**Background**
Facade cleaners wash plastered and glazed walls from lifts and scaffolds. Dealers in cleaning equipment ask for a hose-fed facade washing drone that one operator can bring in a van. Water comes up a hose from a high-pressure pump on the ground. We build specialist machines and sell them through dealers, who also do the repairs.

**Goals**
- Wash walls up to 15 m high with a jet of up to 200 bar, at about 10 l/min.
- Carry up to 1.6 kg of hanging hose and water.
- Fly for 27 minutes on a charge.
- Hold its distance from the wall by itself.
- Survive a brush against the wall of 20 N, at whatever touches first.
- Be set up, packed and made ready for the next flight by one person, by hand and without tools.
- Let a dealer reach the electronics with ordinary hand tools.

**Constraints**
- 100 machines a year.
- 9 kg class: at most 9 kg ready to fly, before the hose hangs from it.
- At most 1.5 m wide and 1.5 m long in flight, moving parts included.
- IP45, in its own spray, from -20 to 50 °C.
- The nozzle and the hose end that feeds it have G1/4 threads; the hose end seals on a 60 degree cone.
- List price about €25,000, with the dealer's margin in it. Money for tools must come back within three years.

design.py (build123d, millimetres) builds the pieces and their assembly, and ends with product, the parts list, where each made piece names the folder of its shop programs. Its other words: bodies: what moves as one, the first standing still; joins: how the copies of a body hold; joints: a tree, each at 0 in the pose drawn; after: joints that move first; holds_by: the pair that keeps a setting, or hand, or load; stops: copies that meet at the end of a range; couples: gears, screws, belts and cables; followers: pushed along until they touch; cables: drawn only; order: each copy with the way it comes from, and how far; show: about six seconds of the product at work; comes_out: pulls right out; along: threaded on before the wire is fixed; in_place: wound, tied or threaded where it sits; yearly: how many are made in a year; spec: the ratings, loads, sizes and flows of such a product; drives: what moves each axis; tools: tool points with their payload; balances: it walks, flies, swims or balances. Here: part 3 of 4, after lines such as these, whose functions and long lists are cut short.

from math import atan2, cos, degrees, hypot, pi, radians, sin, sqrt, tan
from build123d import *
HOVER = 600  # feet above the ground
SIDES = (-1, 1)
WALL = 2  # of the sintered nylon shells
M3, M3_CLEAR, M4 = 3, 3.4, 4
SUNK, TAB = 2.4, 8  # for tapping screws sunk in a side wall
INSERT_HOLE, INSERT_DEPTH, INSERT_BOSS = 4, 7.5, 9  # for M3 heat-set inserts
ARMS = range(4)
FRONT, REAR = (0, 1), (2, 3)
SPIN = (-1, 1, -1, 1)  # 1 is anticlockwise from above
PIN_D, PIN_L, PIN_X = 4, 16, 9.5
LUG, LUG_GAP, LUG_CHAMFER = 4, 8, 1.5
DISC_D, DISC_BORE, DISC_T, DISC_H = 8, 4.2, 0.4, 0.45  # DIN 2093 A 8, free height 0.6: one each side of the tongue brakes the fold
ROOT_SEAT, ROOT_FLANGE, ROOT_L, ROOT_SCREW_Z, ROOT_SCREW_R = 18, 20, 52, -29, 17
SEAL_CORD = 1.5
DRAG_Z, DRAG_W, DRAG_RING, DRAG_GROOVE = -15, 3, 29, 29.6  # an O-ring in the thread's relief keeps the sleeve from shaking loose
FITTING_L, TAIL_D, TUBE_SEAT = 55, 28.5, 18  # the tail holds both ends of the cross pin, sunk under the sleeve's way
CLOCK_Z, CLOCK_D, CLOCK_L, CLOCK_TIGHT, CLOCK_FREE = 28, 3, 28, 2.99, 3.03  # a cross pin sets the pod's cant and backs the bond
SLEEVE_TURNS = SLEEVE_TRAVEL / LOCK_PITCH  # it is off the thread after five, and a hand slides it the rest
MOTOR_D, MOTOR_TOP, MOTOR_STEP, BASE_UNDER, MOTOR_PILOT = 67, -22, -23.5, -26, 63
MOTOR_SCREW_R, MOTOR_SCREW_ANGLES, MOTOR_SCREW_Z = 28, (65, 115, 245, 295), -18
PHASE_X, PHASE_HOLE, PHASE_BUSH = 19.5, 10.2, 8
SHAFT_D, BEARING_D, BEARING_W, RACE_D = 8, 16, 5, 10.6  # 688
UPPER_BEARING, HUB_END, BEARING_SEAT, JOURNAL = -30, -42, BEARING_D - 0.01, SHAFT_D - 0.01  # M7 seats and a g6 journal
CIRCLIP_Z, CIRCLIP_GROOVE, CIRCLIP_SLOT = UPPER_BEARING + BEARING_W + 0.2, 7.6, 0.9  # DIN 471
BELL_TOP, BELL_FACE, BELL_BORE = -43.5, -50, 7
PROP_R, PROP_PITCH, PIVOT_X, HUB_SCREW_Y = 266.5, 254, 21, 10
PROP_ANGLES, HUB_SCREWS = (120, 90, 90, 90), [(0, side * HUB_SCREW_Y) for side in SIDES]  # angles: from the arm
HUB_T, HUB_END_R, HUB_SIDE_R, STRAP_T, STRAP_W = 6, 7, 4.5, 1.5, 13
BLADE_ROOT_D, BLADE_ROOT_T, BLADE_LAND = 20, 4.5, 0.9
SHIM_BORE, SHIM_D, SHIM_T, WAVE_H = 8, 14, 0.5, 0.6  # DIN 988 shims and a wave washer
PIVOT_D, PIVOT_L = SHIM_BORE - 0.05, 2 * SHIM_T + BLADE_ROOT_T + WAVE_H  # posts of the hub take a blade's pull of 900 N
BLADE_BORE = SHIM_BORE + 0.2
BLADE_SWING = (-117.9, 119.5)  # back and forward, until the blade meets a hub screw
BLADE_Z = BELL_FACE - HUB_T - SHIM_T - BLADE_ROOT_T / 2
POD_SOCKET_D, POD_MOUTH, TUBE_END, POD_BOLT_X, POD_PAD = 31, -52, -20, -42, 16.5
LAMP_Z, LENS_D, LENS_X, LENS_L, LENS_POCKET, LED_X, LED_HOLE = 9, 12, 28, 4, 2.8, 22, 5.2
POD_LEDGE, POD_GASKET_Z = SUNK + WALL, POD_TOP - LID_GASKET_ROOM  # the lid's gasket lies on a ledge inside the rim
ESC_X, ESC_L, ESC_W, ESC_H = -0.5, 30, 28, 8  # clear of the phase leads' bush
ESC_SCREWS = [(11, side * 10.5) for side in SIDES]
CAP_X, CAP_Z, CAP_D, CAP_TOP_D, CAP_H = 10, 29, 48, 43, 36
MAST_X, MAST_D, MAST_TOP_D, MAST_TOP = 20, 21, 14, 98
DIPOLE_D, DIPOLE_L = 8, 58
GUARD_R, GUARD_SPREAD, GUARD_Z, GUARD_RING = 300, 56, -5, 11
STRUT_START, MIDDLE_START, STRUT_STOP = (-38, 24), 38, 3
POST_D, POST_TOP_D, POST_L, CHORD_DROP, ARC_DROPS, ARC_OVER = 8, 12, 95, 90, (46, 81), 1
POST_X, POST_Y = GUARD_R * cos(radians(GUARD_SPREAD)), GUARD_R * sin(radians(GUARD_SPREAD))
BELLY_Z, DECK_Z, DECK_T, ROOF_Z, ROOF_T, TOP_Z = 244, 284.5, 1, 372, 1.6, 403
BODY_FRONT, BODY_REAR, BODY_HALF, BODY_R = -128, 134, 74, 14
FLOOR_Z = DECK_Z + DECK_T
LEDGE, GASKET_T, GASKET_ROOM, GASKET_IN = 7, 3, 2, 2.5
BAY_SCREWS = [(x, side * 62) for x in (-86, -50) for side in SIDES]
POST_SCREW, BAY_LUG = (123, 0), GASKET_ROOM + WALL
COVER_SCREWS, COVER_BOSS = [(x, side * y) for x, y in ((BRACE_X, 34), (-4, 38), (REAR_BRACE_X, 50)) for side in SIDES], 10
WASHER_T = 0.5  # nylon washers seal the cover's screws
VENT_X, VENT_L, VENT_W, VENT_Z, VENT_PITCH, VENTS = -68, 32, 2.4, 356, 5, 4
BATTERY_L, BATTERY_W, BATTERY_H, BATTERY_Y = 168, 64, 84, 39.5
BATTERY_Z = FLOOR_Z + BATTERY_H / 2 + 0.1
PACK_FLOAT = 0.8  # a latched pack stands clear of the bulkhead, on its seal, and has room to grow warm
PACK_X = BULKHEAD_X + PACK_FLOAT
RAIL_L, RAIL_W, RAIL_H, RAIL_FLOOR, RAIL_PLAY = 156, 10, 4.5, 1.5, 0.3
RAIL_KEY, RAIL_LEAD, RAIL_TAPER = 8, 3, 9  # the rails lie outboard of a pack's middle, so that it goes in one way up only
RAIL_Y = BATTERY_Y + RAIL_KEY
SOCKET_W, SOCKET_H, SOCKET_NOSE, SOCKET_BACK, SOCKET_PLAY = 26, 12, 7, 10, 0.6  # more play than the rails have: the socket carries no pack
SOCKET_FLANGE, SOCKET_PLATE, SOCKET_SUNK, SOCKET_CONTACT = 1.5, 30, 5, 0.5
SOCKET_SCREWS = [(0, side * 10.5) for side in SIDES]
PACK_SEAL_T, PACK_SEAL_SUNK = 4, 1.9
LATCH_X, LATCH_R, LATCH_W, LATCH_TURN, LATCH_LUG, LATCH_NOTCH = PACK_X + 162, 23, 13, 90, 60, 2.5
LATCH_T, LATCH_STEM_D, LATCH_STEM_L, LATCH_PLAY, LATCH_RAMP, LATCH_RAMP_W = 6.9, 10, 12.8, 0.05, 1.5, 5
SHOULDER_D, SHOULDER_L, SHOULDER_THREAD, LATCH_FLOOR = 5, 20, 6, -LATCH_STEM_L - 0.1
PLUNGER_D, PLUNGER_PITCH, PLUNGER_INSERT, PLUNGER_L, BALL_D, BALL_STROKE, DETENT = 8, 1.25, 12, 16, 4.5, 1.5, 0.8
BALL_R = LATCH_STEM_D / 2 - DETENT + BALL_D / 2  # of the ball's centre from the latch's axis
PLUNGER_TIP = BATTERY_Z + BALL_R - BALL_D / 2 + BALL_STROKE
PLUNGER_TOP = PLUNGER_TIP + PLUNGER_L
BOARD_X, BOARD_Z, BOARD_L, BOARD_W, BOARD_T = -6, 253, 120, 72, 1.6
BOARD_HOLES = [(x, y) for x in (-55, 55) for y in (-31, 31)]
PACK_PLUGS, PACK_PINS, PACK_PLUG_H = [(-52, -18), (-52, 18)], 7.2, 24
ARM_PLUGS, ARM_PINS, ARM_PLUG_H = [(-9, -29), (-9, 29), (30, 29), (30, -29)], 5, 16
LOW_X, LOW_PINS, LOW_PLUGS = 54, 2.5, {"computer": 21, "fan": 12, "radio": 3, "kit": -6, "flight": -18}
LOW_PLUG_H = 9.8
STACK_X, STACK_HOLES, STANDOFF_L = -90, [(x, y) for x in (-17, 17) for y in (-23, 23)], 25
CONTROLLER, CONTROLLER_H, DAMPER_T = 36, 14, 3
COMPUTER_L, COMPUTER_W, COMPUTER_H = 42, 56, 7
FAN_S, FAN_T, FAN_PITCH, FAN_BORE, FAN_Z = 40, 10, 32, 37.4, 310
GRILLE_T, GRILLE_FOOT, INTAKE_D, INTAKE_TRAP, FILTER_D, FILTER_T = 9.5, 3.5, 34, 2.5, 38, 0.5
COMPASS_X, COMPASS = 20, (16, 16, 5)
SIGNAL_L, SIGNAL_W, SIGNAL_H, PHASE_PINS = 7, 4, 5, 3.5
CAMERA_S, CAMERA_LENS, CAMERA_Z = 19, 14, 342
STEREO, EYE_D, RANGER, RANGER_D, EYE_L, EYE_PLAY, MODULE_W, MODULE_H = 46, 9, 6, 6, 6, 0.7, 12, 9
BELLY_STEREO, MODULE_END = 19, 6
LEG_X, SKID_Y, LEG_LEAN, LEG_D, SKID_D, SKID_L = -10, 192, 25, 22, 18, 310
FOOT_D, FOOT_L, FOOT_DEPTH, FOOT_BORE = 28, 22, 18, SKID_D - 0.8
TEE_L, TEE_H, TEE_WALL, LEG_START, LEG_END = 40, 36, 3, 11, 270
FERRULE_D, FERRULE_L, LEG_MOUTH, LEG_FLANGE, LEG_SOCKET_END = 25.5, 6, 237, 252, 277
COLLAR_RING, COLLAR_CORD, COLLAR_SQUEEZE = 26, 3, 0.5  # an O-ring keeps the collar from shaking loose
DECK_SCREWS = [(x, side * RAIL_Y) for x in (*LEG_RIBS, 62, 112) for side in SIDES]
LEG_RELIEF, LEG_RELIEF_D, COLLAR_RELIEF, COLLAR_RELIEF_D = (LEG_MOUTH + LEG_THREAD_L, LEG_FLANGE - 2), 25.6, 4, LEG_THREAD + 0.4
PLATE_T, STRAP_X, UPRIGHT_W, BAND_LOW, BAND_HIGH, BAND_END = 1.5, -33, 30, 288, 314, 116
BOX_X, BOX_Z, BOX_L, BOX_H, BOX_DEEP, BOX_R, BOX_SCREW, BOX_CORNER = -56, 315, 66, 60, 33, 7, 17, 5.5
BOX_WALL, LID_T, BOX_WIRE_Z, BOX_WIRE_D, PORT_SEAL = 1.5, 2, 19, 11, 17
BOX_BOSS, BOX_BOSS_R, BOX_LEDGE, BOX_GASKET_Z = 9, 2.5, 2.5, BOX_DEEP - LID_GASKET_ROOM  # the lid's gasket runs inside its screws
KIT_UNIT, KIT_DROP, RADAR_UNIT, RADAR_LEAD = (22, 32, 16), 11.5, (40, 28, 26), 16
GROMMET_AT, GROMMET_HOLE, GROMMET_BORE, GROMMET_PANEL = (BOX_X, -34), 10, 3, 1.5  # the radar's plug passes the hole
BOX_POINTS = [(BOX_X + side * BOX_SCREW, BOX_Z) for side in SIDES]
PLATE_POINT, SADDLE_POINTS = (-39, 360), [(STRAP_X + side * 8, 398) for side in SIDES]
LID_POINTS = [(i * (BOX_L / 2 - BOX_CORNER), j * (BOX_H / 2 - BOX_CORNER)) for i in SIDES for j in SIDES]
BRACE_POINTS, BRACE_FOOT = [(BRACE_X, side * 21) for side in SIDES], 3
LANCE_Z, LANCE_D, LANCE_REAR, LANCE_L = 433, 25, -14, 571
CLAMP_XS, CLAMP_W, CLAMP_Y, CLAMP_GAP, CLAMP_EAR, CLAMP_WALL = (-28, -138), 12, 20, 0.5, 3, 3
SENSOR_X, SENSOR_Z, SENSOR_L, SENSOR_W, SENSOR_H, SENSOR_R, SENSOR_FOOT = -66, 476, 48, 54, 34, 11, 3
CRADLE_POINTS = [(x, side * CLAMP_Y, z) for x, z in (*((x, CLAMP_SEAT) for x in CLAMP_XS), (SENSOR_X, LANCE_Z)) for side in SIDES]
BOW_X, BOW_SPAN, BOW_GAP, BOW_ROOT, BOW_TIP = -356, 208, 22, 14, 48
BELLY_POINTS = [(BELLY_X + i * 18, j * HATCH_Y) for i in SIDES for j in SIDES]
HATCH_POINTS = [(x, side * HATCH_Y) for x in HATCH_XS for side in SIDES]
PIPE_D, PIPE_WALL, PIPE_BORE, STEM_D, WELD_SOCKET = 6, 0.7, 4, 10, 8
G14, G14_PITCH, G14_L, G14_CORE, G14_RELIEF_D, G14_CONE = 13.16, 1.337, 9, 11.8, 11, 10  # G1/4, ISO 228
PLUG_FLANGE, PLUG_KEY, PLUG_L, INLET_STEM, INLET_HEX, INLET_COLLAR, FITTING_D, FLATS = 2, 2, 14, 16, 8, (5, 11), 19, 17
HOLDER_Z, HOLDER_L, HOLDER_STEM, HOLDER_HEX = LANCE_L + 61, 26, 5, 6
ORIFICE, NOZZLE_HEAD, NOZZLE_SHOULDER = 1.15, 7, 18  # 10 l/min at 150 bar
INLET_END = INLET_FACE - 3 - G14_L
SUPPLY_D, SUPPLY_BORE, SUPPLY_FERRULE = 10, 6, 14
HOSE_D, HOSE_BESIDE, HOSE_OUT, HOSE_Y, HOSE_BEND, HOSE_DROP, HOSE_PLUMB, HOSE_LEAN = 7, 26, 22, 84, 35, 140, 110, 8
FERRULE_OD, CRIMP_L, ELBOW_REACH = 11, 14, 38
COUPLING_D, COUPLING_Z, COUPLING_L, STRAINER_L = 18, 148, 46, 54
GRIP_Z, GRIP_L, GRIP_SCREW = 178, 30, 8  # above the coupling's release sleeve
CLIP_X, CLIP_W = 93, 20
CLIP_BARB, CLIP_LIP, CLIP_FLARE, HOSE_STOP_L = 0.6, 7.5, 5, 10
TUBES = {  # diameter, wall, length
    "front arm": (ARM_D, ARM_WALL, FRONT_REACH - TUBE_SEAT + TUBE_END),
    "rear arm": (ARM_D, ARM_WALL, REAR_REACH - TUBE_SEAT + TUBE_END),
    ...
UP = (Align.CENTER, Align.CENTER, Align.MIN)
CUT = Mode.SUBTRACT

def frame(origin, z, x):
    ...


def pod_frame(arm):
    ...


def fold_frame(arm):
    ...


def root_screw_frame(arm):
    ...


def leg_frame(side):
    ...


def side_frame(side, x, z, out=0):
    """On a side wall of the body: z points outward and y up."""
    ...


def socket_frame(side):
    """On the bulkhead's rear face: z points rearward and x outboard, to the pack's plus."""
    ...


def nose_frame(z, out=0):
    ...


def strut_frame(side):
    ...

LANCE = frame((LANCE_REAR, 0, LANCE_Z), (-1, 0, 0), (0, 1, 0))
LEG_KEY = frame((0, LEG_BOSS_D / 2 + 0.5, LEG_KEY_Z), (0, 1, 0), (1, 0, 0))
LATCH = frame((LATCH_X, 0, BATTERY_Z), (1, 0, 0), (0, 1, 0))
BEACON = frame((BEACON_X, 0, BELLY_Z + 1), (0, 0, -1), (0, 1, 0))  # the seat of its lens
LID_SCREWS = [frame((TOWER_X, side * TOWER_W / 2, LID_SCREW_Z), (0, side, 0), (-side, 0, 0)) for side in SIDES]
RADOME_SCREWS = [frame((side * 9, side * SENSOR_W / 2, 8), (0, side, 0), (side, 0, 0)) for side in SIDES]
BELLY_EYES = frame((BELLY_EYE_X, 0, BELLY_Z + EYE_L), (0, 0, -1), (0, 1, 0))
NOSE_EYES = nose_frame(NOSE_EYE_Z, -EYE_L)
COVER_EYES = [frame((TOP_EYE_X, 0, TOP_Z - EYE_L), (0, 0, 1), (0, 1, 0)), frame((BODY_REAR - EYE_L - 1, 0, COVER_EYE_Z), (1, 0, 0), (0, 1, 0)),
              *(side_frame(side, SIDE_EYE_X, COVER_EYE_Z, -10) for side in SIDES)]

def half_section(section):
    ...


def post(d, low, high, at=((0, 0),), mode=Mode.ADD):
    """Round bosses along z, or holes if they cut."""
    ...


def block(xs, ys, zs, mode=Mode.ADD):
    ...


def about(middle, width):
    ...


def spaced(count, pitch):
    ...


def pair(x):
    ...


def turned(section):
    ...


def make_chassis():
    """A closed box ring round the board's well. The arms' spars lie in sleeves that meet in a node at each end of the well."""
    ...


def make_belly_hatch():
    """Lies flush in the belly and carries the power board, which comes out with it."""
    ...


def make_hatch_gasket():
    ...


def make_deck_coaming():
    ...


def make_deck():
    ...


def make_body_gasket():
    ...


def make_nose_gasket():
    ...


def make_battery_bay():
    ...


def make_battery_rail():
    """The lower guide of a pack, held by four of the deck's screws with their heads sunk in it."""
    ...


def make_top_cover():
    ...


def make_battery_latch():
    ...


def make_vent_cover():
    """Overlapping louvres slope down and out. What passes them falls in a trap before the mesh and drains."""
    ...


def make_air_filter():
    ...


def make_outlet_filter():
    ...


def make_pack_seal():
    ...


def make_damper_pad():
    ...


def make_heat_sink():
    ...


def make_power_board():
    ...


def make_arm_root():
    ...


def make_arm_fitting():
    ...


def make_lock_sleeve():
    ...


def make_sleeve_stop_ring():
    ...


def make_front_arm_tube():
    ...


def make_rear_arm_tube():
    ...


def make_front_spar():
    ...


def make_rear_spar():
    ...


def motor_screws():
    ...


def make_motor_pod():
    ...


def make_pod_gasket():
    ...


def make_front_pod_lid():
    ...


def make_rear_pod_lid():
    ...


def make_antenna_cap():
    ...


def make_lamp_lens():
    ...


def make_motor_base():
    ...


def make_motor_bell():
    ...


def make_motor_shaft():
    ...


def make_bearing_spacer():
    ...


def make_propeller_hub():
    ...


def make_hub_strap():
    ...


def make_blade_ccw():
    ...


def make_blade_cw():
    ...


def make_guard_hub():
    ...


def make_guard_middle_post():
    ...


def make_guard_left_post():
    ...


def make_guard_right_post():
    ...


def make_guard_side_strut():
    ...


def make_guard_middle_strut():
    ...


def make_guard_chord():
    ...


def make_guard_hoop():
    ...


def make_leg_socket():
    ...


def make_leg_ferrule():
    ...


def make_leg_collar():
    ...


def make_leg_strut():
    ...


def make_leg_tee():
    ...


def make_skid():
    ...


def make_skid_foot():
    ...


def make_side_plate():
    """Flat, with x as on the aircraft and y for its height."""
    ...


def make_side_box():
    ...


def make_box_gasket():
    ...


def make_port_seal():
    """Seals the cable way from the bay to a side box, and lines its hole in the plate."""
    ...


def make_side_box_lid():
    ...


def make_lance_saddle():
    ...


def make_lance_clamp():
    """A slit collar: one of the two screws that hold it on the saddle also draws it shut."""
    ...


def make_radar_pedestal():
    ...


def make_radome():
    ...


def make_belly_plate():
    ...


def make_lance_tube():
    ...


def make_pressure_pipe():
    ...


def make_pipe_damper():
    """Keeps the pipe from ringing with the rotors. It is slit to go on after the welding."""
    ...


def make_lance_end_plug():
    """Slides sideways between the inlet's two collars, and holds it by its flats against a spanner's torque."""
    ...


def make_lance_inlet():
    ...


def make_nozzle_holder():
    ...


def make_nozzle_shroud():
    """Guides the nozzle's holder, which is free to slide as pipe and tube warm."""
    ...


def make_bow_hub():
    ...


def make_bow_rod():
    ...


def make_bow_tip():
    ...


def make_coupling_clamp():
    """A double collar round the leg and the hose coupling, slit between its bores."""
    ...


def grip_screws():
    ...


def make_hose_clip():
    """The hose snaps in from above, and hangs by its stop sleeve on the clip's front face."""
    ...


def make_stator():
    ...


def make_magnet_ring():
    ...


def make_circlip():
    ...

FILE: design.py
def make_unit(length, width, height, holes=()):
    """A cased or potted electronic unit."""
    with BuildPart() as unit:
        with BuildSketch():
            RectangleRounded(length, width, 2.5)
        extrude(amount=height)
        chamfer(unit.edges().group_by(Axis.Z)[-1], 0.6)
        if holes:
            post(M3_CLEAR, 0, height, holes, CUT)
    return unit.part


def make_puck(d, height):
    with BuildPart() as puck:
        post(d, 0, height)
        chamfer(puck.edges().group_by(Axis.Z)[-1], d / 10)
    return puck.part


def make_vision_module(stereo):
    with BuildPart() as module:
        block(about(0, 2 * (stereo + MODULE_END)), about(0, MODULE_W), (-MODULE_H, 0))
        fillet(module.edges().filter_by(Axis.Z), 5)
        post(EYE_D, 0, EYE_L, pair(stereo))
        post(RANGER_D, 0, EYE_L, pair(RANGER))
        chamfer(module.edges().group_by(Axis.Z)[-1], 0.8)
    return module.part


def make_pilot_camera():
    with BuildPart() as camera:
        block(about(0, CAMERA_S), about(0, CAMERA_S), (-12, 0))
        post(CAMERA_LENS, 0, 6)
        chamfer(camera.edges().group_by(Axis.Z)[-1], 1.5)
    return camera.part


def make_fan_frame():
    with BuildPart() as fan:
        with BuildSketch():
            RectangleRounded(FAN_S, FAN_S, 3.4)
            Circle(FAN_BORE / 2, mode=CUT)
            with GridLocations(FAN_PITCH, FAN_PITCH, 2, 2):
                Circle(1.75, mode=CUT)
        extrude(amount=FAN_T)
        post(21, 0, 2)
        with PolarLocations(FAN_BORE / 4, 3, 90):
            block((0, FAN_BORE / 4 + 0.5), about(0, 3.8), (0, 2))
    return fan.part


def make_fan_impeller():
    with BuildPart() as impeller:
        post(21, 2.1, FAN_T - 0.5)
        with PolarLocations(13.5, 7), Locations((0, 0, 6)):
            Box(8.4, 8, 0.8, rotation=(40, 0, 0))
    return impeller.part


def make_battery():
    """x runs rearward from the contact face; the latch recess is on the -y side."""
    with BuildPart() as battery:
        block((0, BATTERY_L), about(0, BATTERY_W), about(0, BATTERY_H))
        fillet(battery.edges().filter_by(Axis.X), 5)
        chamfer(battery.edges().group_by(Axis.X)[-1] + battery.edges().group_by(Axis.X)[0], 2)
        for side in SIDES:
            block((0, BATTERY_L - 8), about(RAIL_KEY, RAIL_W + 2 * RAIL_PLAY), about(side * BATTERY_H / 2, 2 * (RAIL_H + RAIL_PLAY)), CUT)
        block((0, SOCKET_NOSE + SOCKET_CONTACT), about(0, SOCKET_W + 2 * SOCKET_PLAY), about(0, SOCKET_H + 2 * SOCKET_PLAY), CUT)
        with Locations(Plane.YZ):
            post(2 * LATCH_R + 4, LATCH_X - PACK_X - LATCH_PLAY, BATTERY_L, [(-BATTERY_Y, 0)], CUT)
    return battery.part


def make_battery_socket():
    with BuildPart() as socket:
        block(about(0, SOCKET_W), about(0, SOCKET_H), (-SOCKET_BACK, SOCKET_NOSE))
        chamfer(socket.edges().group_by(Axis.Z)[-1], 1)
        block(about(0, SOCKET_PLATE), about(0, SOCKET_PLATE), (-SOCKET_SUNK, SOCKET_FLANGE - SOCKET_SUNK))
        post(M3_CLEAR, -SOCKET_SUNK, 0, SOCKET_SCREWS, CUT)
        for x in about(0, SOCKET_W / 2):  # the two poles' sprung contacts, as the pack presses them in
            block(about(x, SOCKET_H - 4), about(0, SOCKET_H - 4), (0, PACK_FLOAT + SOCKET_NOSE + SOCKET_CONTACT))
    return socket.part


def make_plug_pair(pins, height, ways=2):
    """A mated XT or MR plug and socket, keyed by two cut corners."""
    with BuildPart() as plug:
        Box(max(pins, ARM_PINS) + 0.6, ways * pins + 0.6, height, align=UP)
        chamfer(plug.edges().filter_by(Axis.Z).group_by(Axis.Y)[0], pins / 4)
    return plug.part


def make_signal_plug():
    """A mated latching plug and socket, keyed by the latch."""
    with BuildPart() as plug:
        Box(SIGNAL_L, SIGNAL_W, SIGNAL_H - 1.5, align=UP)
        block(about(0, SIGNAL_L - 1), (0.5 - SIGNAL_W / 2, 1), (0, SIGNAL_H))
        block(about(0, 2.5), (0, SIGNAL_W / 2), (0, SIGNAL_H - 0.5))
    return plug.part


def make_small_plug(ways):
    """A mated XH plug and socket, with its two key ribs."""
    with BuildPart() as plug:
        block((-2.35, 3.4), about(0, LOW_PINS * ways + 2.4), (0, 7))
        block((-1.6, 2.6), about(0, LOW_PINS * ways + 0.8), (7, LOW_PLUG_H))
        for y in about(0, LOW_PINS * (ways - 1)):
            block((-2.35, 0), about(y, 1), (7, LOW_PLUG_H - 1))
    return plug.part


def hexagon(flats, low, high):
    with BuildSketch(Plane.XY.offset(low)) as sketch:
        RegularPolygon(flats / 2, 6, major_radius=False)
    extrude(sketch.sketch, high - low)


def make_jet_nozzle():
    with BuildPart() as nozzle:
        post(NOZZLE_SHOULDER, 0, 1.5)  # covers the sealing ring
        hexagon(14, 0, NOZZLE_HEAD - 1)
        post(11, 0, NOZZLE_HEAD)
        post(G14, -G14_L, 0)
        revolve(half_section([(0, -G14_L), (3, -G14_L), (3, -2), (ORIFICE / 2, 2), (ORIFICE / 2, 4), (2.5, NOZZLE_HEAD), (0, NOZZLE_HEAD)]), Axis.Z, mode=CUT)
    return nozzle.part


def make_hose_elbow():
    """A G1/4 swivel nut on a 90 degree hose end, in the lance's frame."""
    corner = LANCE_REAR - LEG_X - HOSE_BESIDE
    with BuildPart() as elbow:
        hexagon(17, INLET_END - 3, INLET_END + G14_L - 1)
        post(FERRULE_OD + 1, corner - 6.5, INLET_END)
        post(G14, INLET_END, INLET_END + G14_L, mode=CUT)
        with Locations(frame((0, 0, corner), (1, 0, 0), (0, 0, 1))):
            post(FERRULE_OD - 3, 0, ELBOW_REACH)
            post(FERRULE_OD, ELBOW_REACH - CRIMP_L - 2, ELBOW_REACH)
            post(HOSE_D, ELBOW_REACH - CRIMP_L, ELBOW_REACH, mode=CUT)
            post(PIPE_BORE, 0, ELBOW_REACH, mode=CUT)
        with Locations((0, 0, INLET_END)):
            Cone(G14_CONE / 2, G14_CONE / 2 - 3 * tan(radians(30)), 3, align=UP)
        post(PIPE_BORE + 0.5, corner - 3, INLET_END + 3, mode=CUT)
    return elbow.part


def make_quick_coupling():
    top = COUPLING_L + CRIMP_L
    return turned([(5, 0), (COUPLING_D / 2, 0, 1), (COUPLING_D / 2, COUPLING_L, 2), (FERRULE_OD / 2, COUPLING_L), (FERRULE_OD / 2, top), (HOSE_D / 2, top),
                   (HOSE_D / 2, COUPLING_L), (PIPE_BORE / 2, COUPLING_L), (PIPE_BORE / 2, 16), (5, 16)])


def make_strainer():
    low = -STRAINER_L - CRIMP_L
    return turned([(SUPPLY_D / 2, low), (SUPPLY_FERRULE / 2, low), (SUPPLY_FERRULE / 2, -STRAINER_L),
                   (COUPLING_D / 2 + 1, -STRAINER_L, 2), (COUPLING_D / 2 + 1, 0, 2), (5, 0), (5, 16, 1),
                   (PIPE_BORE / 2, 16), (PIPE_BORE / 2, -5), (6, -8), (6, 8 - STRAINER_L), (SUPPLY_BORE / 2, 5 - STRAINER_L),
                   (SUPPLY_BORE / 2, -STRAINER_L), (SUPPLY_D / 2, -STRAINER_L)])


def hose(d, bore, corners):
    with BuildPart() as piece:
        with BuildLine() as path:
            FilletPolyline(*corners, radius=HOSE_BEND)
        with BuildSketch(Plane(corners[0], z_dir=Vector(corners[1]) - Vector(corners[0]))):
            Circle(d / 2)
            Circle(bore / 2, mode=CUT)
        sweep(path=path.line)
    return piece.part


def on_right_leg(x, z, out=0):
    return tuple((leg_frame(1) * Pos(x, out, z)).position)


def make_lance_hose():
    x, knee = LEG_X + HOSE_BESIDE, (SKID_Y - HOSE_Y) / sin(radians(LEG_LEAN))
    return hose(HOSE_D, PIPE_BORE, [(x, ELBOW_REACH - CRIMP_L, LANCE_Z), (x, HOSE_Y, LANCE_Z), on_right_leg(HOSE_BESIDE, knee),
                                    on_right_leg(HOSE_BESIDE, COUPLING_Z + COUPLING_L)])


def make_supply_hose():
    x, y, z = on_right_leg(HOSE_DROP, 0, HOSE_OUT)
    ground = (x - (HOVER - HOSE_PLUMB) * tan(radians(HOSE_LEAN)), y, SUPPLY_D / 2 * sin(radians(HOSE_LEAN)) - HOVER)
    return hose(SUPPLY_D, SUPPLY_BORE, [on_right_leg(HOSE_BESIDE, COUPLING_Z - STRAINER_L), on_right_leg(HOSE_BESIDE, TEE_H + 4),
                                        on_right_leg(HOSE_BESIDE + 22, 0, HOSE_OUT), (x, y, z), (x, y, -HOSE_PLUMB), ground])


# Standard parts

def make_screw(d, length, head, height, socket):
    with BuildPart() as screw:
        post(head, 0, height)
        fillet(screw.edges().group_by(Axis.Z)[-1], 0.3 if height >= d else 0.6 * height)
        post(d, -length, 0)
        chamfer(screw.edges().group_by(Axis.Z)[0], 0.12 * d)
        with BuildSketch(Plane.XY.offset(height)):
            if socket:
                RegularPolygon(socket / 2, 6, major_radius=False)
            else:
                Rectangle(0.5 * head, 0.12 * head)
                Rectangle(0.12 * head, 0.5 * head)
        extrude(amount=-0.55 * height, mode=CUT)
    return screw.part


def make_shoulder_screw():
    with BuildPart() as screw:
        post(9, SHOULDER_L, SHOULDER_L + 4)
        chamfer(screw.edges().group_by(Axis.Z)[-1], 0.4)
        post(SHOULDER_D, 0, SHOULDER_L)
        post(M4, -SHOULDER_THREAD, 0)
        with BuildSketch(Plane.XY.offset(SHOULDER_L + 4)):
            RegularPolygon(1.25, 6, major_radius=False)
        extrude(amount=-2, mode=CUT)
    return screw.part


def make_lock_nut():
    with BuildPart() as nut:
        hexagon(5.5, 0, 2.4)
        post(5.2, 2.4, 4)
        post(M3, 0, 4, mode=CUT)
    return nut.part


def make_standoff():
    with BuildPart() as standoff:
        hexagon(5.5, 0, STANDOFF_L)
        post(M3, 0, 8, mode=CUT)
        post(M3, STANDOFF_L - 8, STANDOFF_L, mode=CUT)
    return standoff.part


def make_ring(bore, outside, low, high):
    return turned([(bore / 2, low), (outside / 2, low), (outside / 2, high), (bore / 2, high)])


def make_wave_washer(bore, outside, height):
    """Three waves, at the working height."""
    sheet = 0.15
    wave, angles = (height - sheet) / 2, [radians(a) for a in range(0, 360, 15)]
    rims = [Edge.make_spline([(d / 2 * cos(a), d / 2 * sin(a), wave + wave * cos(3 * a)) for a in angles], periodic=True) for d in (bore, outside)]
    with BuildPart() as washer:
        extrude(Face.make_surface_from_curves(*rims), sheet, dir=(0, 0, 1))
    return washer.part


def make_pin(d, length):
    return turned([(0, 0), (d / 2, 0, d / 10), (d / 2, length, d / 10), (0, length)])


def make_disc_spring():
    """At its working height."""
    return turned([(DISC_BORE / 2, DISC_H - DISC_T), (DISC_D / 2, 0), (DISC_D / 2, DISC_T), (DISC_BORE / 2, DISC_H)])


def make_plunger():
    """The ball stands out of the face z = 0."""
    with BuildPart() as plunger:
        post(PLUNGER_D, 0, PLUNGER_L)
        chamfer(plunger.edges().filter_by(GeomType.CIRCLE), 0.8)
        post(BALL_D + 0.1, 0, BALL_D, mode=CUT)
        block(about(0, 1.2), about(0, PLUNGER_D), (PLUNGER_L - 1.5, PLUNGER_L), CUT)
    return plunger.part


def make_plunger_ball():
    with BuildPart() as ball:
        Sphere(BALL_D / 2)
    return ball.part


def make_o_ring(bore, cord):
    with BuildPart() as ring:
        Torus((bore + cord) / 2, cord / 2)
    return ring.part

def make_grommet():
    """Its skin is pierced for the lead."""
    r, room, bore, under, lip = GROMMET_HOLE / 2, GROMMET_HOLE / 2 - 1.5, GROMMET_BORE / 2, -GROMMET_PANEL, 2
    return turned([(room, under - lip), (r + lip, under - lip, 0.6), (r + lip, under), (r, under), (r, 0), (r + lip, 0), (r + lip, lip, 0.6),
                   (bore, lip), (bore, lip - 0.8), (room, lip - 0.8)])


def make_led():
    with BuildPart() as led:
        post(5, 0, 8.6)
        fillet(led.edges().group_by(Axis.Z)[-1], 2.4)
        post(5.8, 0, 1)
        block(about(0, 3), about(0, 0.5), (-4, 0))
    return led.part


# Places in flight

AIR, OVER = Pos(0, 0, HOVER), Rot(180, 0, 0)
PODS, FOLDS = [AIR * pod_frame(arm) for arm in ARMS], [AIR * fold_frame(arm) for arm in ARMS]
GUARDS = [PODS[arm] for arm in FRONT]
PROPS = [pod * Rot(0, 0, angle) for pod, angle in zip(PODS, PROP_ANGLES)]
PIVOTS = [prop * Rot(0, 0, turn) * Pos(PIVOT_X, 0, 0) for prop in PROPS for turn in (0, 180)]
UNDER_HUB = Pos(0, 0, BELL_FACE - HUB_T) * OVER
LEGS = [AIR * leg_frame(side) for side in SIDES]
GRIP, CLIP = LEGS[1] * Pos(0, 0, GRIP_Z), LEGS[1] * Pos(CLIP_X, 0, 0) * Rot(0, 90, 0)
JET = AIR * LANCE
BOW = JET * Pos(0, 0, LANCE_REAR - BOW_X)
BOXES = [AIR * side_frame(side, BOX_X, BOX_Z, PLATE_T) for side in SIDES]
BOARD = AIR * Pos(BOARD_X, 0, BOARD_Z + BOARD_T)
STACK = AIR * Pos(STACK_X, 0, FLOOR_Z)
PACKS = [AIR * Pos(PACK_X, side * BATTERY_Y, BATTERY_Z) * Rot(90 - 90 * side, 0, 0) for side in SIDES]
EYES = [AIR * place for place in (BELLY_EYES, NOSE_EYES, *COVER_EYES)]
ALONG_X = frame((0, 0, 0), (1, 0, 0), (0, 1, 0))
SOCKETS = [AIR * socket_frame(side) for side in SIDES]
CONTROLLER_Z, COMPUTER_Z = FLOOR_Z + DAMPER_T + CONTROLLER_H / 2, FLOOR_Z + STANDOFF_L + COMPUTER_H / 2


def ports(x, y, z, leads):
    """The seats of a row of signal plugs on a rear or side face of the stack, by their leads; None leaves a place free."""
    face = AIR * frame((STACK_X + x, y, z), (x, y, 0), (0, 1, 0) if x else (1, 0, 0))
    return {lead: face * Pos(along, 0) for lead, along in zip(leads, spaced(len(leads), SIGNAL_L + 0.6)) if lead}


# Plugs on the electronic units
CONTROLLER_PORTS = {**ports(CONTROLLER / 2, 0, CONTROLLER_Z - 1.5, [f"motor {arm}" for arm in (0, 3, 2, 1)]),
                    **ports(CONTROLLER / 2, 0, CONTROLLER_Z + 4, ("pack 0", "flight", "beacon", "pack 1")),
                    **ports(0, -CONTROLLER / 2, CONTROLLER_Z, (None, "kit")), **ports(0, CONTROLLER / 2, CONTROLLER_Z, ("link", "compass"))}
COMPUTER_PORTS = {**ports(COMPUTER_L / 2, 0, COMPUTER_Z, ("antenna 0", "antenna 3", "belly", "supply", "antenna 2", "antenna 1")),
                  **ports(0, -COMPUTER_W / 2, COMPUTER_Z, ("nose", None, "left", "top")),
                  **ports(0, COMPUTER_W / 2, COMPUTER_Z, ("camera", "link", "right", "rear"))}
KIT_TOPS = [box * frame((0, KIT_UNIT[1] / 2 - KIT_DROP, WALL + KIT_UNIT[2] / 2), (0, 1, 0), (1, 0, 0)) for box in BOXES]
KIT_PORTS = dict(zip(("supply", "flight", "radar", "pump"), (KIT_TOPS[0] * Pos(x, y) for x in spaced(2, 8) for y in spaced(2, 8))))
RADIO_PORTS = dict(zip(("pump", "supply"), (KIT_TOPS[1] * Pos(x, 0) for x in spaced(2, 8))))
ESC_PORTS = {lead: Pos(x, y, MOTOR_TOP + ESC_H) for lead, (x, y) in {"supply": (-9, 0), "phases": (4, 0), "bus": (-2, 9), "lamp": (-2, -9)}.items()}

if __name__ == "__main__":
    cap_screw = {length: make_screw(M3, length, 5.5, 3, 2.5) for length in (8, 12, 25, 40)}
    tapping_screw, bay_screw, fan_screw = make_screw(2.9, 9.5, 5.5, 2.4, 0), make_screw(2.9, 13, 5.5, 2.4, 0), make_screw(4.2, 13, 8, 3.5, 0)
    shoulder_screw, lock_nut, standoff, hinge_pin, circlip = make_shoulder_screw(), make_lock_nut(), make_standoff(), make_pin(PIN_D, PIN_L), make_circlip()
    insert, wave_washer, blade_washer = make_ring(M3, INSERT_HOLE, -5, 0), make_wave_washer(BLADE_BORE, SHIM_D, WAVE_H), make_ring(SHIM_BORE, SHIM_D, 0, SHIM_T)
    lead_bush, outlet_filter, port_seal = make_ring(PHASE_BUSH, PHASE_HOLE - 0.2, BASE_UNDER, MOTOR_TOP), make_outlet_filter(), make_port_seal()
    sleeve_ring, collar_ring, pipe_damper = make_o_ring(DRAG_RING, SEAL_CORD), make_o_ring(COLLAR_RING, COLLAR_CORD), make_pipe_damper()
    inner_ring, outer_ring = make_ring(SHAFT_D, RACE_D, 0, BEARING_W), make_ring(RACE_D + 0.4, BEARING_D, 0, BEARING_W)
    gasket, vision_module, battery, battery_socket, battery_rail = make_body_gasket(), make_vision_module(STEREO), make_battery(), make_battery_socket(), make_battery_rail()
    pack_plug, arm_plug, small_plug = make_plug_pair(PACK_PINS, PACK_PLUG_H), make_plug_pair(ARM_PINS, ARM_PLUG_H), make_small_plug(2)
    root, fitting, sleeve, front_tube, rear_tube = make_arm_root(), make_arm_fitting(), make_lock_sleeve(), make_front_arm_tube(), make_rear_arm_tube()
    motor_pod, front_lid, rear_lid, antenna_cap, lens, led = make_motor_pod(), make_front_pod_lid(), make_rear_pod_lid(), make_antenna_cap(), make_lamp_lens(), make_led()
    front_spar, rear_spar, clock_pin, disc_spring = make_front_spar(), make_rear_spar(), make_pin(CLOCK_D, CLOCK_L), make_disc_spring()
    signal_plug, phase_plug, pack_seal, sealing_washer = make_signal_plug(), make_plug_pair(PHASE_PINS, ARM_PLUG_H, 3), make_pack_seal(), make_ring(3.2, 7, 0, WASHER_T)
    esc_holes = [(x - ESC_X, y) for x, y in ESC_SCREWS]
    motor_controller, dipole, helix = make_unit(ESC_L, ESC_W, ESC_H, esc_holes), make_puck(DIPOLE_D, DIPOLE_L), make_puck(CAP_D - 14, CAP_H - 8)
    base, stator, magnet_ring, bell, shaft = make_motor_base(), make_stator(), make_magnet_ring(), make_motor_bell(), make_motor_shaft()
    hub, strap, blade_ccw, blade_cw = make_propeller_hub(), make_hub_strap(), make_blade_ccw(), make_blade_cw()
    guard_hub, middle_post, left_post, right_post = make_guard_hub(), make_guard_middle_post(), make_guard_left_post(), make_guard_right_post()
    side_strut, middle_strut, chord, hoop = make_guard_side_strut(), make_guard_middle_strut(), make_guard_chord(), make_guard_hoop()
    leg_socket, ferrule, collar, leg_strut, tee, skid, foot = make_leg_socket(), make_leg_ferrule(), make_leg_collar(), make_leg_strut(), make_leg_tee(), make_skid(), make_skid_foot()
    side_plate, side_box, box_lid, lance_clamp = make_side_plate(), make_side_box(), make_side_box_lid(), make_lance_clamp()
    pod_gasket, box_gasket = make_pod_gasket(), make_box_gasket()
    bow_rod, bow_tip, stop_ring, spacer = make_bow_rod(), make_bow_tip(), make_sleeve_stop_ring(), make_bearing_spacer()
    assembly = Compound(children=[
        AIR * make_chassis(),  # Chassis-1
        *[AIR * Pos(0, 0, z) * gasket for z in (DECK_Z - GASKET_ROOM, ROOF_Z + GASKET_ROOM - GASKET_T)],  # Body gasket
        AIR * make_belly_hatch(),  # Belly hatch-1
        AIR * Pos(0, 0, BELLY_Z + WALL + GASKET_ROOM - GASKET_T) * make_hatch_gasket(),  # Hatch gasket-1
        *[AIR * Pos(x, y, BELLY_Z) * OVER * cap_screw[8] for x, y in HATCH_POINTS],  # Hatch screw
        AIR * Pos(0, 0, DECK_Z) * make_deck(),  # Deck-1
        AIR * Pos(0, 0, FLOOR_Z) * make_deck_coaming(),  # Deck coaming-1
        *[AIR * Pos(x, y, FLOOR_Z + RAIL_FLOOR) * tapping_screw for x, y in DECK_SCREWS],  # Deck screw
        *[AIR * Pos(0, side * RAIL_Y, FLOOR_Z) * battery_rail for side in SIDES],  # Battery rail
        AIR * make_battery_bay(),  # Battery bay-1
        *[AIR * Pos(x, y, FLOOR_Z + BAY_LUG) * bay_screw for x, y in (*BAY_SCREWS, POST_SCREW)],  # Bay screw
        AIR * Pos(0, 0, FLOOR_Z + GASKET_ROOM - GASKET_T) * make_nose_gasket(),  # Nose gasket-1
        *[AIR * side_frame(side, VENT_X, VENT_Z, -WALL - FILTER_T) * outlet_filter for side in SIDES],  # Outlet filter
        AIR * make_top_cover(),  # Top cover-1
        *[AIR * Pos(x, y, ROOF_Z + COVER_BOSS + WALL) * sealing_washer for x, y in COVER_SCREWS],  # Cover washer
        *[AIR * Pos(x, y, ROOF_Z + COVER_BOSS + WALL + WASHER_T) * tapping_screw for x, y in COVER_SCREWS],  # Cover screw
        AIR * Pos(COMPASS_X, 0, TOP_Z - WALL) * OVER * make_unit(*COMPASS),  # Compass-1
        AIR * Pos(*GROMMET_AT, TOP_Z) * make_grommet(),  # Grommet-1
        *[pack * battery for pack in PACKS],  # Battery
        *[socket * battery_socket for socket in SOCKETS],  # Battery socket
        *[socket * Pos(x, y, SOCKET_FLANGE - SOCKET_SUNK) * tapping_screw for socket in SOCKETS for x, y in SOCKET_SCREWS],  # Socket screw
        *[socket * Pos(0, 0, -PACK_SEAL_SUNK) * pack_seal for socket in SOCKETS],  # Pack seal
        AIR * LATCH * make_battery_latch(),  # Battery latch-1
        AIR * LATCH * Pos(0, 0, LATCH_FLOOR) * make_ring(M4, M4 + 1, -6, 0),  # Latch insert-1
        AIR * Pos(*POST_SCREW, PLUNGER_TOP) * make_ring(PLUNGER_D, PLUNGER_D + 1, -PLUNGER_INSERT, 0),  # Plunger insert-1
        AIR * Pos(*POST_SCREW, PLUNGER_TIP) * make_plunger(),  # Latch plunger-1
        AIR * Pos(*POST_SCREW, BATTERY_Z + BALL_R) * make_plunger_ball(),  # Plunger ball-1
        AIR * LATCH * Pos(0, 0, LATCH_FLOOR) * shoulder_screw,  # Latch shoulder screw-1
        BOARD * Pos(0, 0, -BOARD_T) * make_power_board(),  # Power board-1
        *[BOARD * Pos(x, y, -BOARD_T) * insert for x, y in BOARD_HOLES],  # Board insert
        *[BOARD * Pos(x, y) * cap_screw[8] for x, y in BOARD_HOLES],  # Board screw
        *[BOARD * Pos(x, y) * pack_plug for x, y in PACK_PLUGS],  # Supply plug
        *[BOARD * Pos(x, y) * arm_plug for x, y in ARM_PLUGS],  # Arm plug
        *[BOARD * Pos(LOW_X, y) * small_plug for user, y in LOW_PLUGS.items() if user != "flight"],  # Accessory plug
        BOARD * Pos(LOW_X, LOW_PLUGS["flight"]) * make_small_plug(4),  # Controller plug-1
        STACK * make_damper_pad(),  # Damper pad-1
        STACK * Pos(0, 0, DAMPER_T) * make_unit(CONTROLLER, CONTROLLER, CONTROLLER_H),  # Flight controller-1
        *[STACK * Pos(x, y) * standoff for x, y in STACK_HOLES],  # Standoff
        *[STACK * Pos(x, y, -DECK_T) * OVER * cap_screw[8] for x, y in STACK_HOLES],  # Standoff screw
        STACK * Pos(0, 0, STANDOFF_L) * make_unit(COMPUTER_L, COMPUTER_W, COMPUTER_H, STACK_HOLES),  # Vision computer-1
        *[STACK * Pos(x, y, STANDOFF_L + COMPUTER_H) * cap_screw[12] for x, y in STACK_HOLES],  # Computer screw
        STACK * Pos(0, 0, STANDOFF_L + COMPUTER_H) * make_heat_sink(),  # Heat sink-1
        *[port * signal_plug for unit_ports in (CONTROLLER_PORTS, COMPUTER_PORTS, KIT_PORTS, RADIO_PORTS) for port in unit_ports.values()],  # Signal plug
        AIR * nose_frame(FAN_Z, -WALL - FAN_T) * make_fan_frame(),  # Fan frame-1
        AIR * nose_frame(FAN_Z, -WALL - FAN_T) * make_fan_impeller(),  # Fan impeller-1
        AIR * nose_frame(FAN_Z) * make_air_filter(),  # Air filter-1
        AIR * nose_frame(FAN_Z) * make_vent_cover(),  # Vent cover-1
        *[AIR * nose_frame(FAN_Z, GRILLE_FOOT) * Pos(x, y) * fan_screw for x in about(0, FAN_PITCH) for y in about(0, FAN_PITCH)],  # Vent screw
        AIR * nose_frame(CAMERA_Z, -WALL) * make_pilot_camera(),  # Pilot camera-1
        EYES[0] * make_vision_module(BELLY_STEREO),  # Belly vision module-1
        *[place * vision_module for place in EYES[1:]],  # Vision module
        AIR * BEACON * lens,  # Beacon lens-1
        AIR * BEACON * Pos(0, 0, LED_X - LENS_X) * led,  # Beacon lamp-1

        *[FOLDS[arm] * Pos(0, 0, -ROOT_FLANGE) * OVER * front_spar for arm in FRONT],  # Front spar
        *[FOLDS[arm] * Pos(0, 0, -ROOT_FLANGE) * OVER * rear_spar for arm in REAR],  # Rear spar
        *[fold * root for fold in FOLDS],  # Arm root
        *[AIR * root_screw_frame(arm) * cap_screw[8] for arm in ARMS],  # Root screw
        *[fold * Pos(PIN_X, PIN_L / 2, 0) * Rot(90, 0, 0) * hinge_pin for fold in FOLDS],  # Hinge pin
        *[fold * fitting for fold in FOLDS],  # Arm fitting
        *[fold * Pos(PIN_X, side * LUG_GAP / 2, 0) * Rot(90 * side, 0, 0) * disc_spring for fold in FOLDS for side in SIDES],  # Fold spring
        *[fold * Pos(-CLOCK_L / 2, 0, CLOCK_Z) * ALONG_X * clock_pin for fold in FOLDS],  # Tube pin
        *[fold * sleeve for fold in FOLDS],  # Lock sleeve
        *[fold * Pos(0, 0, DRAG_Z) * sleeve_ring for fold in FOLDS],  # Sleeve O-ring
        *[fold * Pos(0, 0, FITTING_L) * stop_ring for fold in FOLDS],  # Sleeve stop ring
        *[PODS[arm] * frame((TUBE_END, 0, 0), (-1, 0, 0), (0, 0, 1)) * front_tube for arm in FRONT],  # Front arm tube
        *[PODS[arm] * frame((TUBE_END, 0, 0), (-1, 0, 0), (0, 0, 1)) * rear_tube for arm in REAR],  # Rear arm tube
        *[pod * motor_pod for pod in PODS],  # Motor pod
        *[PODS[arm] * Pos(POD_BOLT_X, 0, POD_PAD + WALL * (arm in FRONT)) * cap_screw[40] for arm in ARMS],  # Pod bolt
        *[pod * Pos(POD_BOLT_X, 0, -POD_PAD) * OVER * lock_nut for pod in PODS],  # Pod nut
        *[pod * Pos(LENS_X, 0, LAMP_Z) * ALONG_X * lens for pod in PODS],  # Lamp lens
        *[pod * Pos(LED_X, 0, LAMP_Z) * ALONG_X * led for pod in PODS],  # Lamp
        *[pod * Pos(0, 0, POD_GASKET_Z) * pod_gasket for pod in PODS],  # Pod gasket
        *[PODS[arm] * front_lid for arm in FRONT],  # Front pod lid
        *[PODS[arm] * Pos(MAST_X, 0, MAST_TOP - 3 - DIPOLE_L) * dipole for arm in FRONT],  # Radio antenna
        *[PODS[arm] * rear_lid for arm in REAR],  # Rear pod lid
        *[PODS[arm] * Pos(CAP_X, 0, CAP_Z) * helix for arm in REAR],  # Satellite antenna
        *[PODS[arm] * Pos(CAP_X, 0, CAP_Z) * antenna_cap for arm in REAR],  # Antenna cap
        *[pod * place * Pos(0, 0, -SUNK) * tapping_screw for pod in PODS for place in LID_SCREWS],  # Lid screw
        *[pod * Pos(ESC_X, 0, MOTOR_TOP) * motor_controller for pod in PODS],  # Motor controller
        *[pod * Pos(x, y, MOTOR_TOP + ESC_H) * cap_screw[12] for pod in PODS for x, y in ESC_SCREWS],  # Controller screw
        *[pod * ESC_PORTS["supply"] * arm_plug for pod in PODS],  # Pod supply plug
        *[pod * ESC_PORTS["phases"] * phase_plug for pod in PODS],  # Phase plug
        *[pod * ESC_PORTS[lead] * signal_plug for pod in PODS for lead in ("bus", "lamp")],  # Pod signal plug
        *[pod * base for pod in PODS],  # Motor base
        *[pod * Pos(PHASE_X, 0, 0) * lead_bush for pod in PODS],  # Phase lead bush
        *[pod * Pos(x, y, MOTOR_SCREW_Z) * cap_screw[8] for pod in PODS for x, y in motor_screws()],  # Base screw, thread lock
        *[pod * stator for pod in PODS],  # Motor stator
        *[pod * Pos(0, 0, z) * outer_ring for pod in PODS for z in (UPPER_BEARING, HUB_END)],  # Bearing outer ring
        *[pod * Pos(0, 0, z) * inner_ring for pod in PODS for z in (UPPER_BEARING, HUB_END)],  # Bearing inner ring
        *[pod * Pos(0, 0, HUB_END + BEARING_W) * spacer for pod in PODS],  # Bearing spacer
        *[prop * magnet_ring for prop in PROPS],  # Motor rotor
        *[prop * bell for prop in PROPS],  # Motor bell
        *[prop * shaft for prop in PROPS],  # Motor shaft
        *[prop * Pos(0, 0, CIRCLIP_Z) * circlip for prop in PROPS],  # Shaft circlip
        *[prop * Pos(0, 0, BELL_FACE - HUB_T) * hub for prop in PROPS],  # Propeller hub
        *[prop * UNDER_HUB * Pos(x, y) * cap_screw[12] for prop in PROPS for x, y in HUB_SCREWS],  # Hub screw, thread lock
        *[PIVOTS[k] * Pos(0, 0, BLADE_Z) * blade_ccw for k in range(8) if SPIN[k // 2] > 0],  # Propeller blade CCW
        *[PIVOTS[k] * Pos(0, 0, BLADE_Z) * blade_cw for k in range(8) if SPIN[k // 2] < 0],  # Propeller blade CW
        *[pivot * UNDER_HUB * Pos(0, 0, z) * blade_washer for pivot in PIVOTS for z in (0, SHIM_T + BLADE_ROOT_T)],  # Pivot washer
        *[prop * UNDER_HUB * Pos(0, 0, PIVOT_L) * strap for prop in PROPS],  # Hub strap
        *[pivot * UNDER_HUB * Pos(0, 0, PIVOT_L - WAVE_H) * wave_washer for pivot in PIVOTS],  # Pivot wave washer
        *[pivot * UNDER_HUB * Pos(0, 0, PIVOT_L + STRAP_T) * cap_screw[8] for pivot in PIVOTS],  # Pivot screw, thread lock

        *[guard * guard_hub for guard in GUARDS],  # Guard hub
        *[guard * strut_frame(side) * side_strut for guard in GUARDS for side in SIDES],  # Guard side strut
        *[guard * Pos(MIDDLE_START, 0, GUARD_Z) * ALONG_X * middle_strut for guard in GUARDS],  # Guard middle strut
        *[guard * Pos(GUARD_R, 0, GUARD_Z) * middle_post for guard in GUARDS],  # Guard middle post
        *[guard * Pos(POST_X, POST_Y, GUARD_Z) * left_post for guard in GUARDS],  # Guard left post
        *[guard * Pos(POST_X, -POST_Y, GUARD_Z) * right_post for guard in GUARDS],  # Guard right post
        *[guard * Pos(POST_X, TUBES["chord"][2] / 2, GUARD_Z - CHORD_DROP) * Rot(90, 0, 0) * chord for guard in GUARDS],  # Guard chord
        *[guard * Pos(0, 0, GUARD_Z - drop) * Rot(0, 0, -GUARD_SPREAD - ARC_OVER) * hoop for guard in GUARDS for drop in ARC_DROPS],  # Guard hoop

        *[leg * leg_socket for leg in LEGS],  # Leg socket
        *[leg * LEG_KEY * cap_screw[8] for leg in LEGS],  # Leg key screw
        *[leg * Pos(0, 0, LEG_START) * leg_strut for leg in LEGS],  # Leg strut
        *[leg * Pos(0, 0, LEG_MOUTH - FERRULE_L) * ferrule for leg in LEGS],  # Leg ferrule
        *[leg * Pos(0, 0, LEG_MOUTH - FERRULE_L) * collar for leg in LEGS],  # Leg collar
        *[leg * Pos(0, 0, LEG_RELIEF[1] - (COLLAR_CORD - COLLAR_SQUEEZE) / 2) * collar_ring for leg in LEGS],  # Collar O-ring
        *[leg * tee for leg in LEGS],  # Leg tee
        *[leg * Pos(-SKID_L / 2, 0, 0) * ALONG_X * skid for leg in LEGS],  # Skid
        *[leg * Rot(0, 90 * end, 0) * Pos(0, 0, SKID_L / 2 - FOOT_DEPTH) * foot for leg in LEGS for end in SIDES],  # Skid foot

        *[AIR * Pos(0, side * (BODY_HALF + PLATE_T / 2) + PLATE_T / 2, 0) * Rot(90, 0, 0) * side_plate for side in SIDES],  # Side plate
        *[AIR * side_frame(side, x, z) * insert for side in SIDES for x, z in (*BOX_POINTS, PLATE_POINT)],  # Bay insert
        *[AIR * side_frame(side, x, z, PLATE_T) * cap_screw[8] for side in SIDES for x, z in (PLATE_POINT, *SADDLE_POINTS)],  # Plate screw
        *[box * Pos(0, BOX_WIRE_Z, -GASKET_ROOM) * port_seal for box in BOXES],  # Port seal
        *[box * side_box for box in BOXES],  # Side box
        *[box * Pos(x, y, WALL) * cap_screw[8] for box in BOXES for x, y in pair(BOX_SCREW)],  # Box screw
        BOXES[0] * Pos(0, -KIT_DROP, WALL) * make_unit(*KIT_UNIT),  # Kit computer-1
        BOXES[1] * Pos(0, -KIT_DROP, WALL) * make_unit(*KIT_UNIT),  # Pump radio-1
        *[box * Pos(0, 0, BOX_GASKET_Z) * box_gasket for box in BOXES],  # Box gasket
        *[box * Pos(0, 0, BOX_DEEP) * box_lid for box in BOXES],  # Side box lid
        *[box * Pos(x, y, BOX_DEEP + LID_T) * tapping_screw for box in BOXES for x, y in LID_POINTS],  # Box lid screw
        AIR * make_lance_saddle(),  # Lance saddle-1
        *[AIR * side_frame(side, x, z) * insert for side in SIDES for x, z in SADDLE_POINTS],  # Arch insert
        *[AIR * Pos(point) * insert for point in CRADLE_POINTS],  # Cradle insert
        *[AIR * Pos(x, y, TOP_Z) * insert for x, y in BRACE_POINTS],  # Cover insert
        *[AIR * Pos(x, y, TOP_Z + BRACE_FOOT) * cap_screw[8] for x, y in BRACE_POINTS],  # Saddle screw
        *[AIR * Pos(x, 0, LANCE_Z) * ALONG_X * lance_clamp for x in CLAMP_XS],  # Lance clamp
        *[AIR * Pos(x, side * CLAMP_Y, LANCE_Z + CLAMP_GAP + CLAMP_EAR) * cap_screw[12] for x in CLAMP_XS for side in SIDES],  # Clamp screw
        AIR * Pos(SENSOR_X, 0, 0) * make_radar_pedestal(),  # Radar pedestal-1
        *[AIR * Pos(SENSOR_X, side * CLAMP_Y, LANCE_Z + SENSOR_FOOT) * cap_screw[8] for side in SIDES],  # Pedestal screw
        AIR * Pos(SENSOR_X, 0, SENSOR_Z + WALL) * make_unit(*RADAR_UNIT),  # Wall radar-1
        AIR * Pos(SENSOR_X, 0, SENSOR_Z) * make_radome(),  # Radome-1
        *[AIR * Pos(SENSOR_X, 0, SENSOR_Z) * place * Pos(0, 0, -SUNK) * tapping_screw for place in RADOME_SCREWS],  # Radome screw
        AIR * Pos(0, 0, BELLY_Z - PLATE_T) * make_belly_plate(),  # Belly plate-1
        *[AIR * Pos(x, y, BELLY_Z + WALL) * OVER * insert for x, y in (*HATCH_POINTS, *BELLY_POINTS)],  # Belly insert
        *[AIR * Pos(x, y, BELLY_Z - PLATE_T) * OVER * cap_screw[8] for x, y in BELLY_POINTS],  # Belly screw

        JET * make_lance_tube(),  # Lance tube-1
        JET * make_lance_end_plug(),  # Lance end plug-1
        JET * Pos(0, 0, LANCE_L) * make_nozzle_shroud(),  # Nozzle shroud-1
        JET * make_lance_inlet(),  # Lance inlet-1
        JET * Pos(0, 0, INLET_STEM - WELD_SOCKET) * make_pressure_pipe(),  # Pressure pipe-1
        *[JET * Pos(0, 0, k * HOLDER_Z // 3) * pipe_damper for k in (1, 2)],  # Pipe damper
        JET * Pos(0, 0, HOLDER_Z) * make_nozzle_holder(),  # Nozzle holder-1
        JET * Pos(0, 0, HOLDER_Z + HOLDER_L) * make_ring(G14 + 0.1, FLATS, 0, 1),  # Nozzle sealing ring-1
        JET * Pos(0, 0, HOLDER_Z + HOLDER_L + 1) * make_jet_nozzle(),  # Jet nozzle-1
        BOW * make_bow_hub(),  # Bow hub-1
        *[BOW * frame((side * BOW_ROOT, 0, z), (side, 0, 0), (0, 0, 1)) * bow_rod for side in SIDES for z in about(0, BOW_GAP)],  # Bow rod
        *[BOW * frame((side * (BOW_SPAN - BOW_TIP), 0, 0), (side, 0, 0), (0, 0, 1)) * bow_tip for side in SIDES],  # Bow tip
        JET * make_hose_elbow(),  # Hose elbow-1
        AIR * make_lance_hose(),  # Lance hose-1
        LEGS[1] * Pos(HOSE_BESIDE, 0, COUPLING_Z) * make_quick_coupling(),  # Quick coupling-1
        LEGS[1] * Pos(HOSE_BESIDE, 0, COUPLING_Z) * make_strainer(),  # Strainer-1
        AIR * make_supply_hose(),  # Supply hose-1
        GRIP * make_coupling_clamp(),  # Coupling clamp-1
        *[GRIP * Pos(x, COUPLING_D / 2, z) * Rot(-90, 0, 0) * cap_screw[25] for x, z in grip_screws()],  # Coupling screw
        *[GRIP * Pos(x, -COUPLING_D / 2, z) * Rot(90, 0, 0) * lock_nut for x, z in grip_screws()],  # Coupling nut
        CLIP * make_hose_clip(),  # Hose clip-1
        LEGS[1] * Pos(CLIP_X - CLIP_W / 2, HOSE_OUT, 0) * ALONG_X * make_ring(SUPPLY_D, SUPPLY_FERRULE, -HOSE_STOP_L, 0),  # Hose stop-1
    ])


# The product

def at(place, x=0, y=0, z=0):
    return [round(v, 3) for v in (place * Pos(x, y, z)).position]


def way(place, x=0, y=0, z=0):
    return [round(v, 6) for v in (place * Pos(x, y, z)).position - place.position]


def copies(name, count, set_number=0):
    return [f"{name}-{set_number * count + k + 1}" for k in range(count)]


def put(names, direction=None, travel=40):
    step = {"put": [names] if isinstance(names, str) else list(names)}
    return {**step, "from": list(direction), "travel": travel} if direction else step


def group(name, *steps):
    return {"group": name, "steps": list(steps)}


def thread(male, d, pitch, start, end):
    return {"male": male, "d": d, "pitch": pitch, "from": [0, 0, start], "to": [0, 0, end]}


def made(folder, material, finish, **more):
    return {"folder": folder, "material": material, "finish": finish, **more}


def unit(name, material, finish, grams, **more):
    return {"bought": name, "material": material, "finish": finish, "grams": grams, **more}


ABOVE, BELOW, AHEAD, BEHIND = (0, 0, 1), (0, 0, -1), (-1, 0, 0), (1, 0, 0)
BOARD_PLUGS = [*copies("Supply plug", 2), *copies("Arm plug", 4), *copies("Accessory plug", 4), "Controller plug-1"]
ARM_NAMES = ("front left", "front right", "rear right", "rear left")
BLACK, GREY, TURQUOISE, ANODISED = "#232326 plastic", "#3b3a3e plastic", "#12aede paint", "black anodised"
ALU, ALU_STRONG, ALU_SHEET, STAINLESS = "aluminium 6061-T6", "aluminium 7075-T6", "aluminium 5052-H32", "stainless steel 316"
MOTOR = "frameless brushless outrunner motor 6010, 24 slots, 28 poles, 130 KV, 48 V 900 W, 1.2 N m"
BEARING = "sealed stainless ball bearing 688-2RS, 8 x 16 x 5"
FAN = "axial fan 40 x 40 x 10, 12 V, 11 m3/h"
COUPLING = "ball-lock quick coupling, 250 bar: socket with DN4 ferrule, and swivel plug with inline strainer and DN6 ferrule"
HOSE = "aramid-braided thermoplastic water hose"
PLUNGER = "ball plunger M8 x 16, slot, stainless steel, 15 to 30 N"
SIGNAL_PLUG = "keyed latching plug and socket, 1 mm pitch, 2 A"
PLUGGED = [name for name, unit_ports in (("Flight controller-1", CONTROLLER_PORTS), ("Vision computer-1", COMPUTER_PORTS),
                                         ("Kit computer-1", KIT_PORTS), ("Pump radio-1", RADIO_PORTS)) for _ in unit_ports]


def plugs_of(name):
    return [plug for plug, holder in zip(copies("Signal plug", len(PLUGGED)), PLUGGED) if holder == name]


def plug_steps(name, unit_ports):
    return [put(plug, way(port, z=1), 10) for plug, port in zip(plugs_of(name), unit_ports.values())]


def pod_plugs(arm):
    return [f"Pod supply plug-{arm + 1}", f"Phase plug-{arm + 1}", *copies("Pod signal plug", 2, arm)]


def tube_of(arm):
    return f"{'Front' if arm in FRONT else 'Rear'} arm tube-{arm % 2 + 1}"


def spar_of(arm):
    return f"{'Front' if arm in FRONT else 'Rear'} spar-{arm % 2 + 1}"


def blades_of(arm):
    return copies(f"Propeller blade {'CCW' if SPIN[arm] > 0 else 'CW'}", 2, arm // 2)

def arm_bodies(arm):
    name, n, m = ARM_NAMES[arm], arm + 1, arm % 2 + 1
    tip = ("Front pod lid", "Radio antenna", "Guard hub", "Guard middle strut", "Guard middle post", "Guard left post", "Guard right post",
           "Guard chord") if arm in FRONT else ("Rear pod lid", "Satellite antenna", "Antenna cap")
    return {
        f"{name} arm": [tube_of(arm), *(f"{piece}-{n}" for piece in ("Arm fitting", "Tube pin", "Sleeve stop ring", "Motor pod", "Pod bolt", "Pod nut",
                "Pod gasket", "Lamp lens", "Lamp", "Motor controller", "Motor base", "Phase lead bush", "Motor stator")),
                        *(f"{piece}-{m}" for piece in tip), *copies("Lid screw", 2, arm), *copies("Controller screw", 2, arm), *pod_plugs(arm),
                        *copies("Base screw, thread lock", 4, arm), *copies("Bearing outer ring", 2, arm),
                        *(copies("Guard side strut", 2, arm) + copies("Guard hoop", 2, arm) if arm in FRONT else [])],
        f"{name} sleeve": [f"Lock sleeve-{n}"],
        f"{name} rotor": [*(f"{piece}-{n}" for piece in ("Motor rotor", "Motor bell", "Motor shaft", "Bearing spacer",
                                                         "Shaft circlip", "Propeller hub", "Hub strap")), *copies("Pivot washer", 4, arm),
                          *(copy for piece in ("Bearing inner ring", "Hub screw, thread lock", "Pivot wave washer", "Pivot screw, thread lock")
                            for copy in copies(piece, 2, arm))],
        **{f"{name} blade {k + 1}": [blade] for k, blade in enumerate(blades_of(arm))},
    }


def blade_range(arm):
    return sorted(SPIN[arm] * end for end in BLADE_SWING)


def stowed(arm):
    """An arm folds once its sleeve is off the root and its blades lie together."""
    name = ARM_NAMES[arm]
    return {f"{name} lock.turn": 360 * SLEEVE_TURNS, f"{name} rotor": 90 - PROP_ANGLES[arm], f"{name} blade 1": -80, f"{name} blade 2": 80}
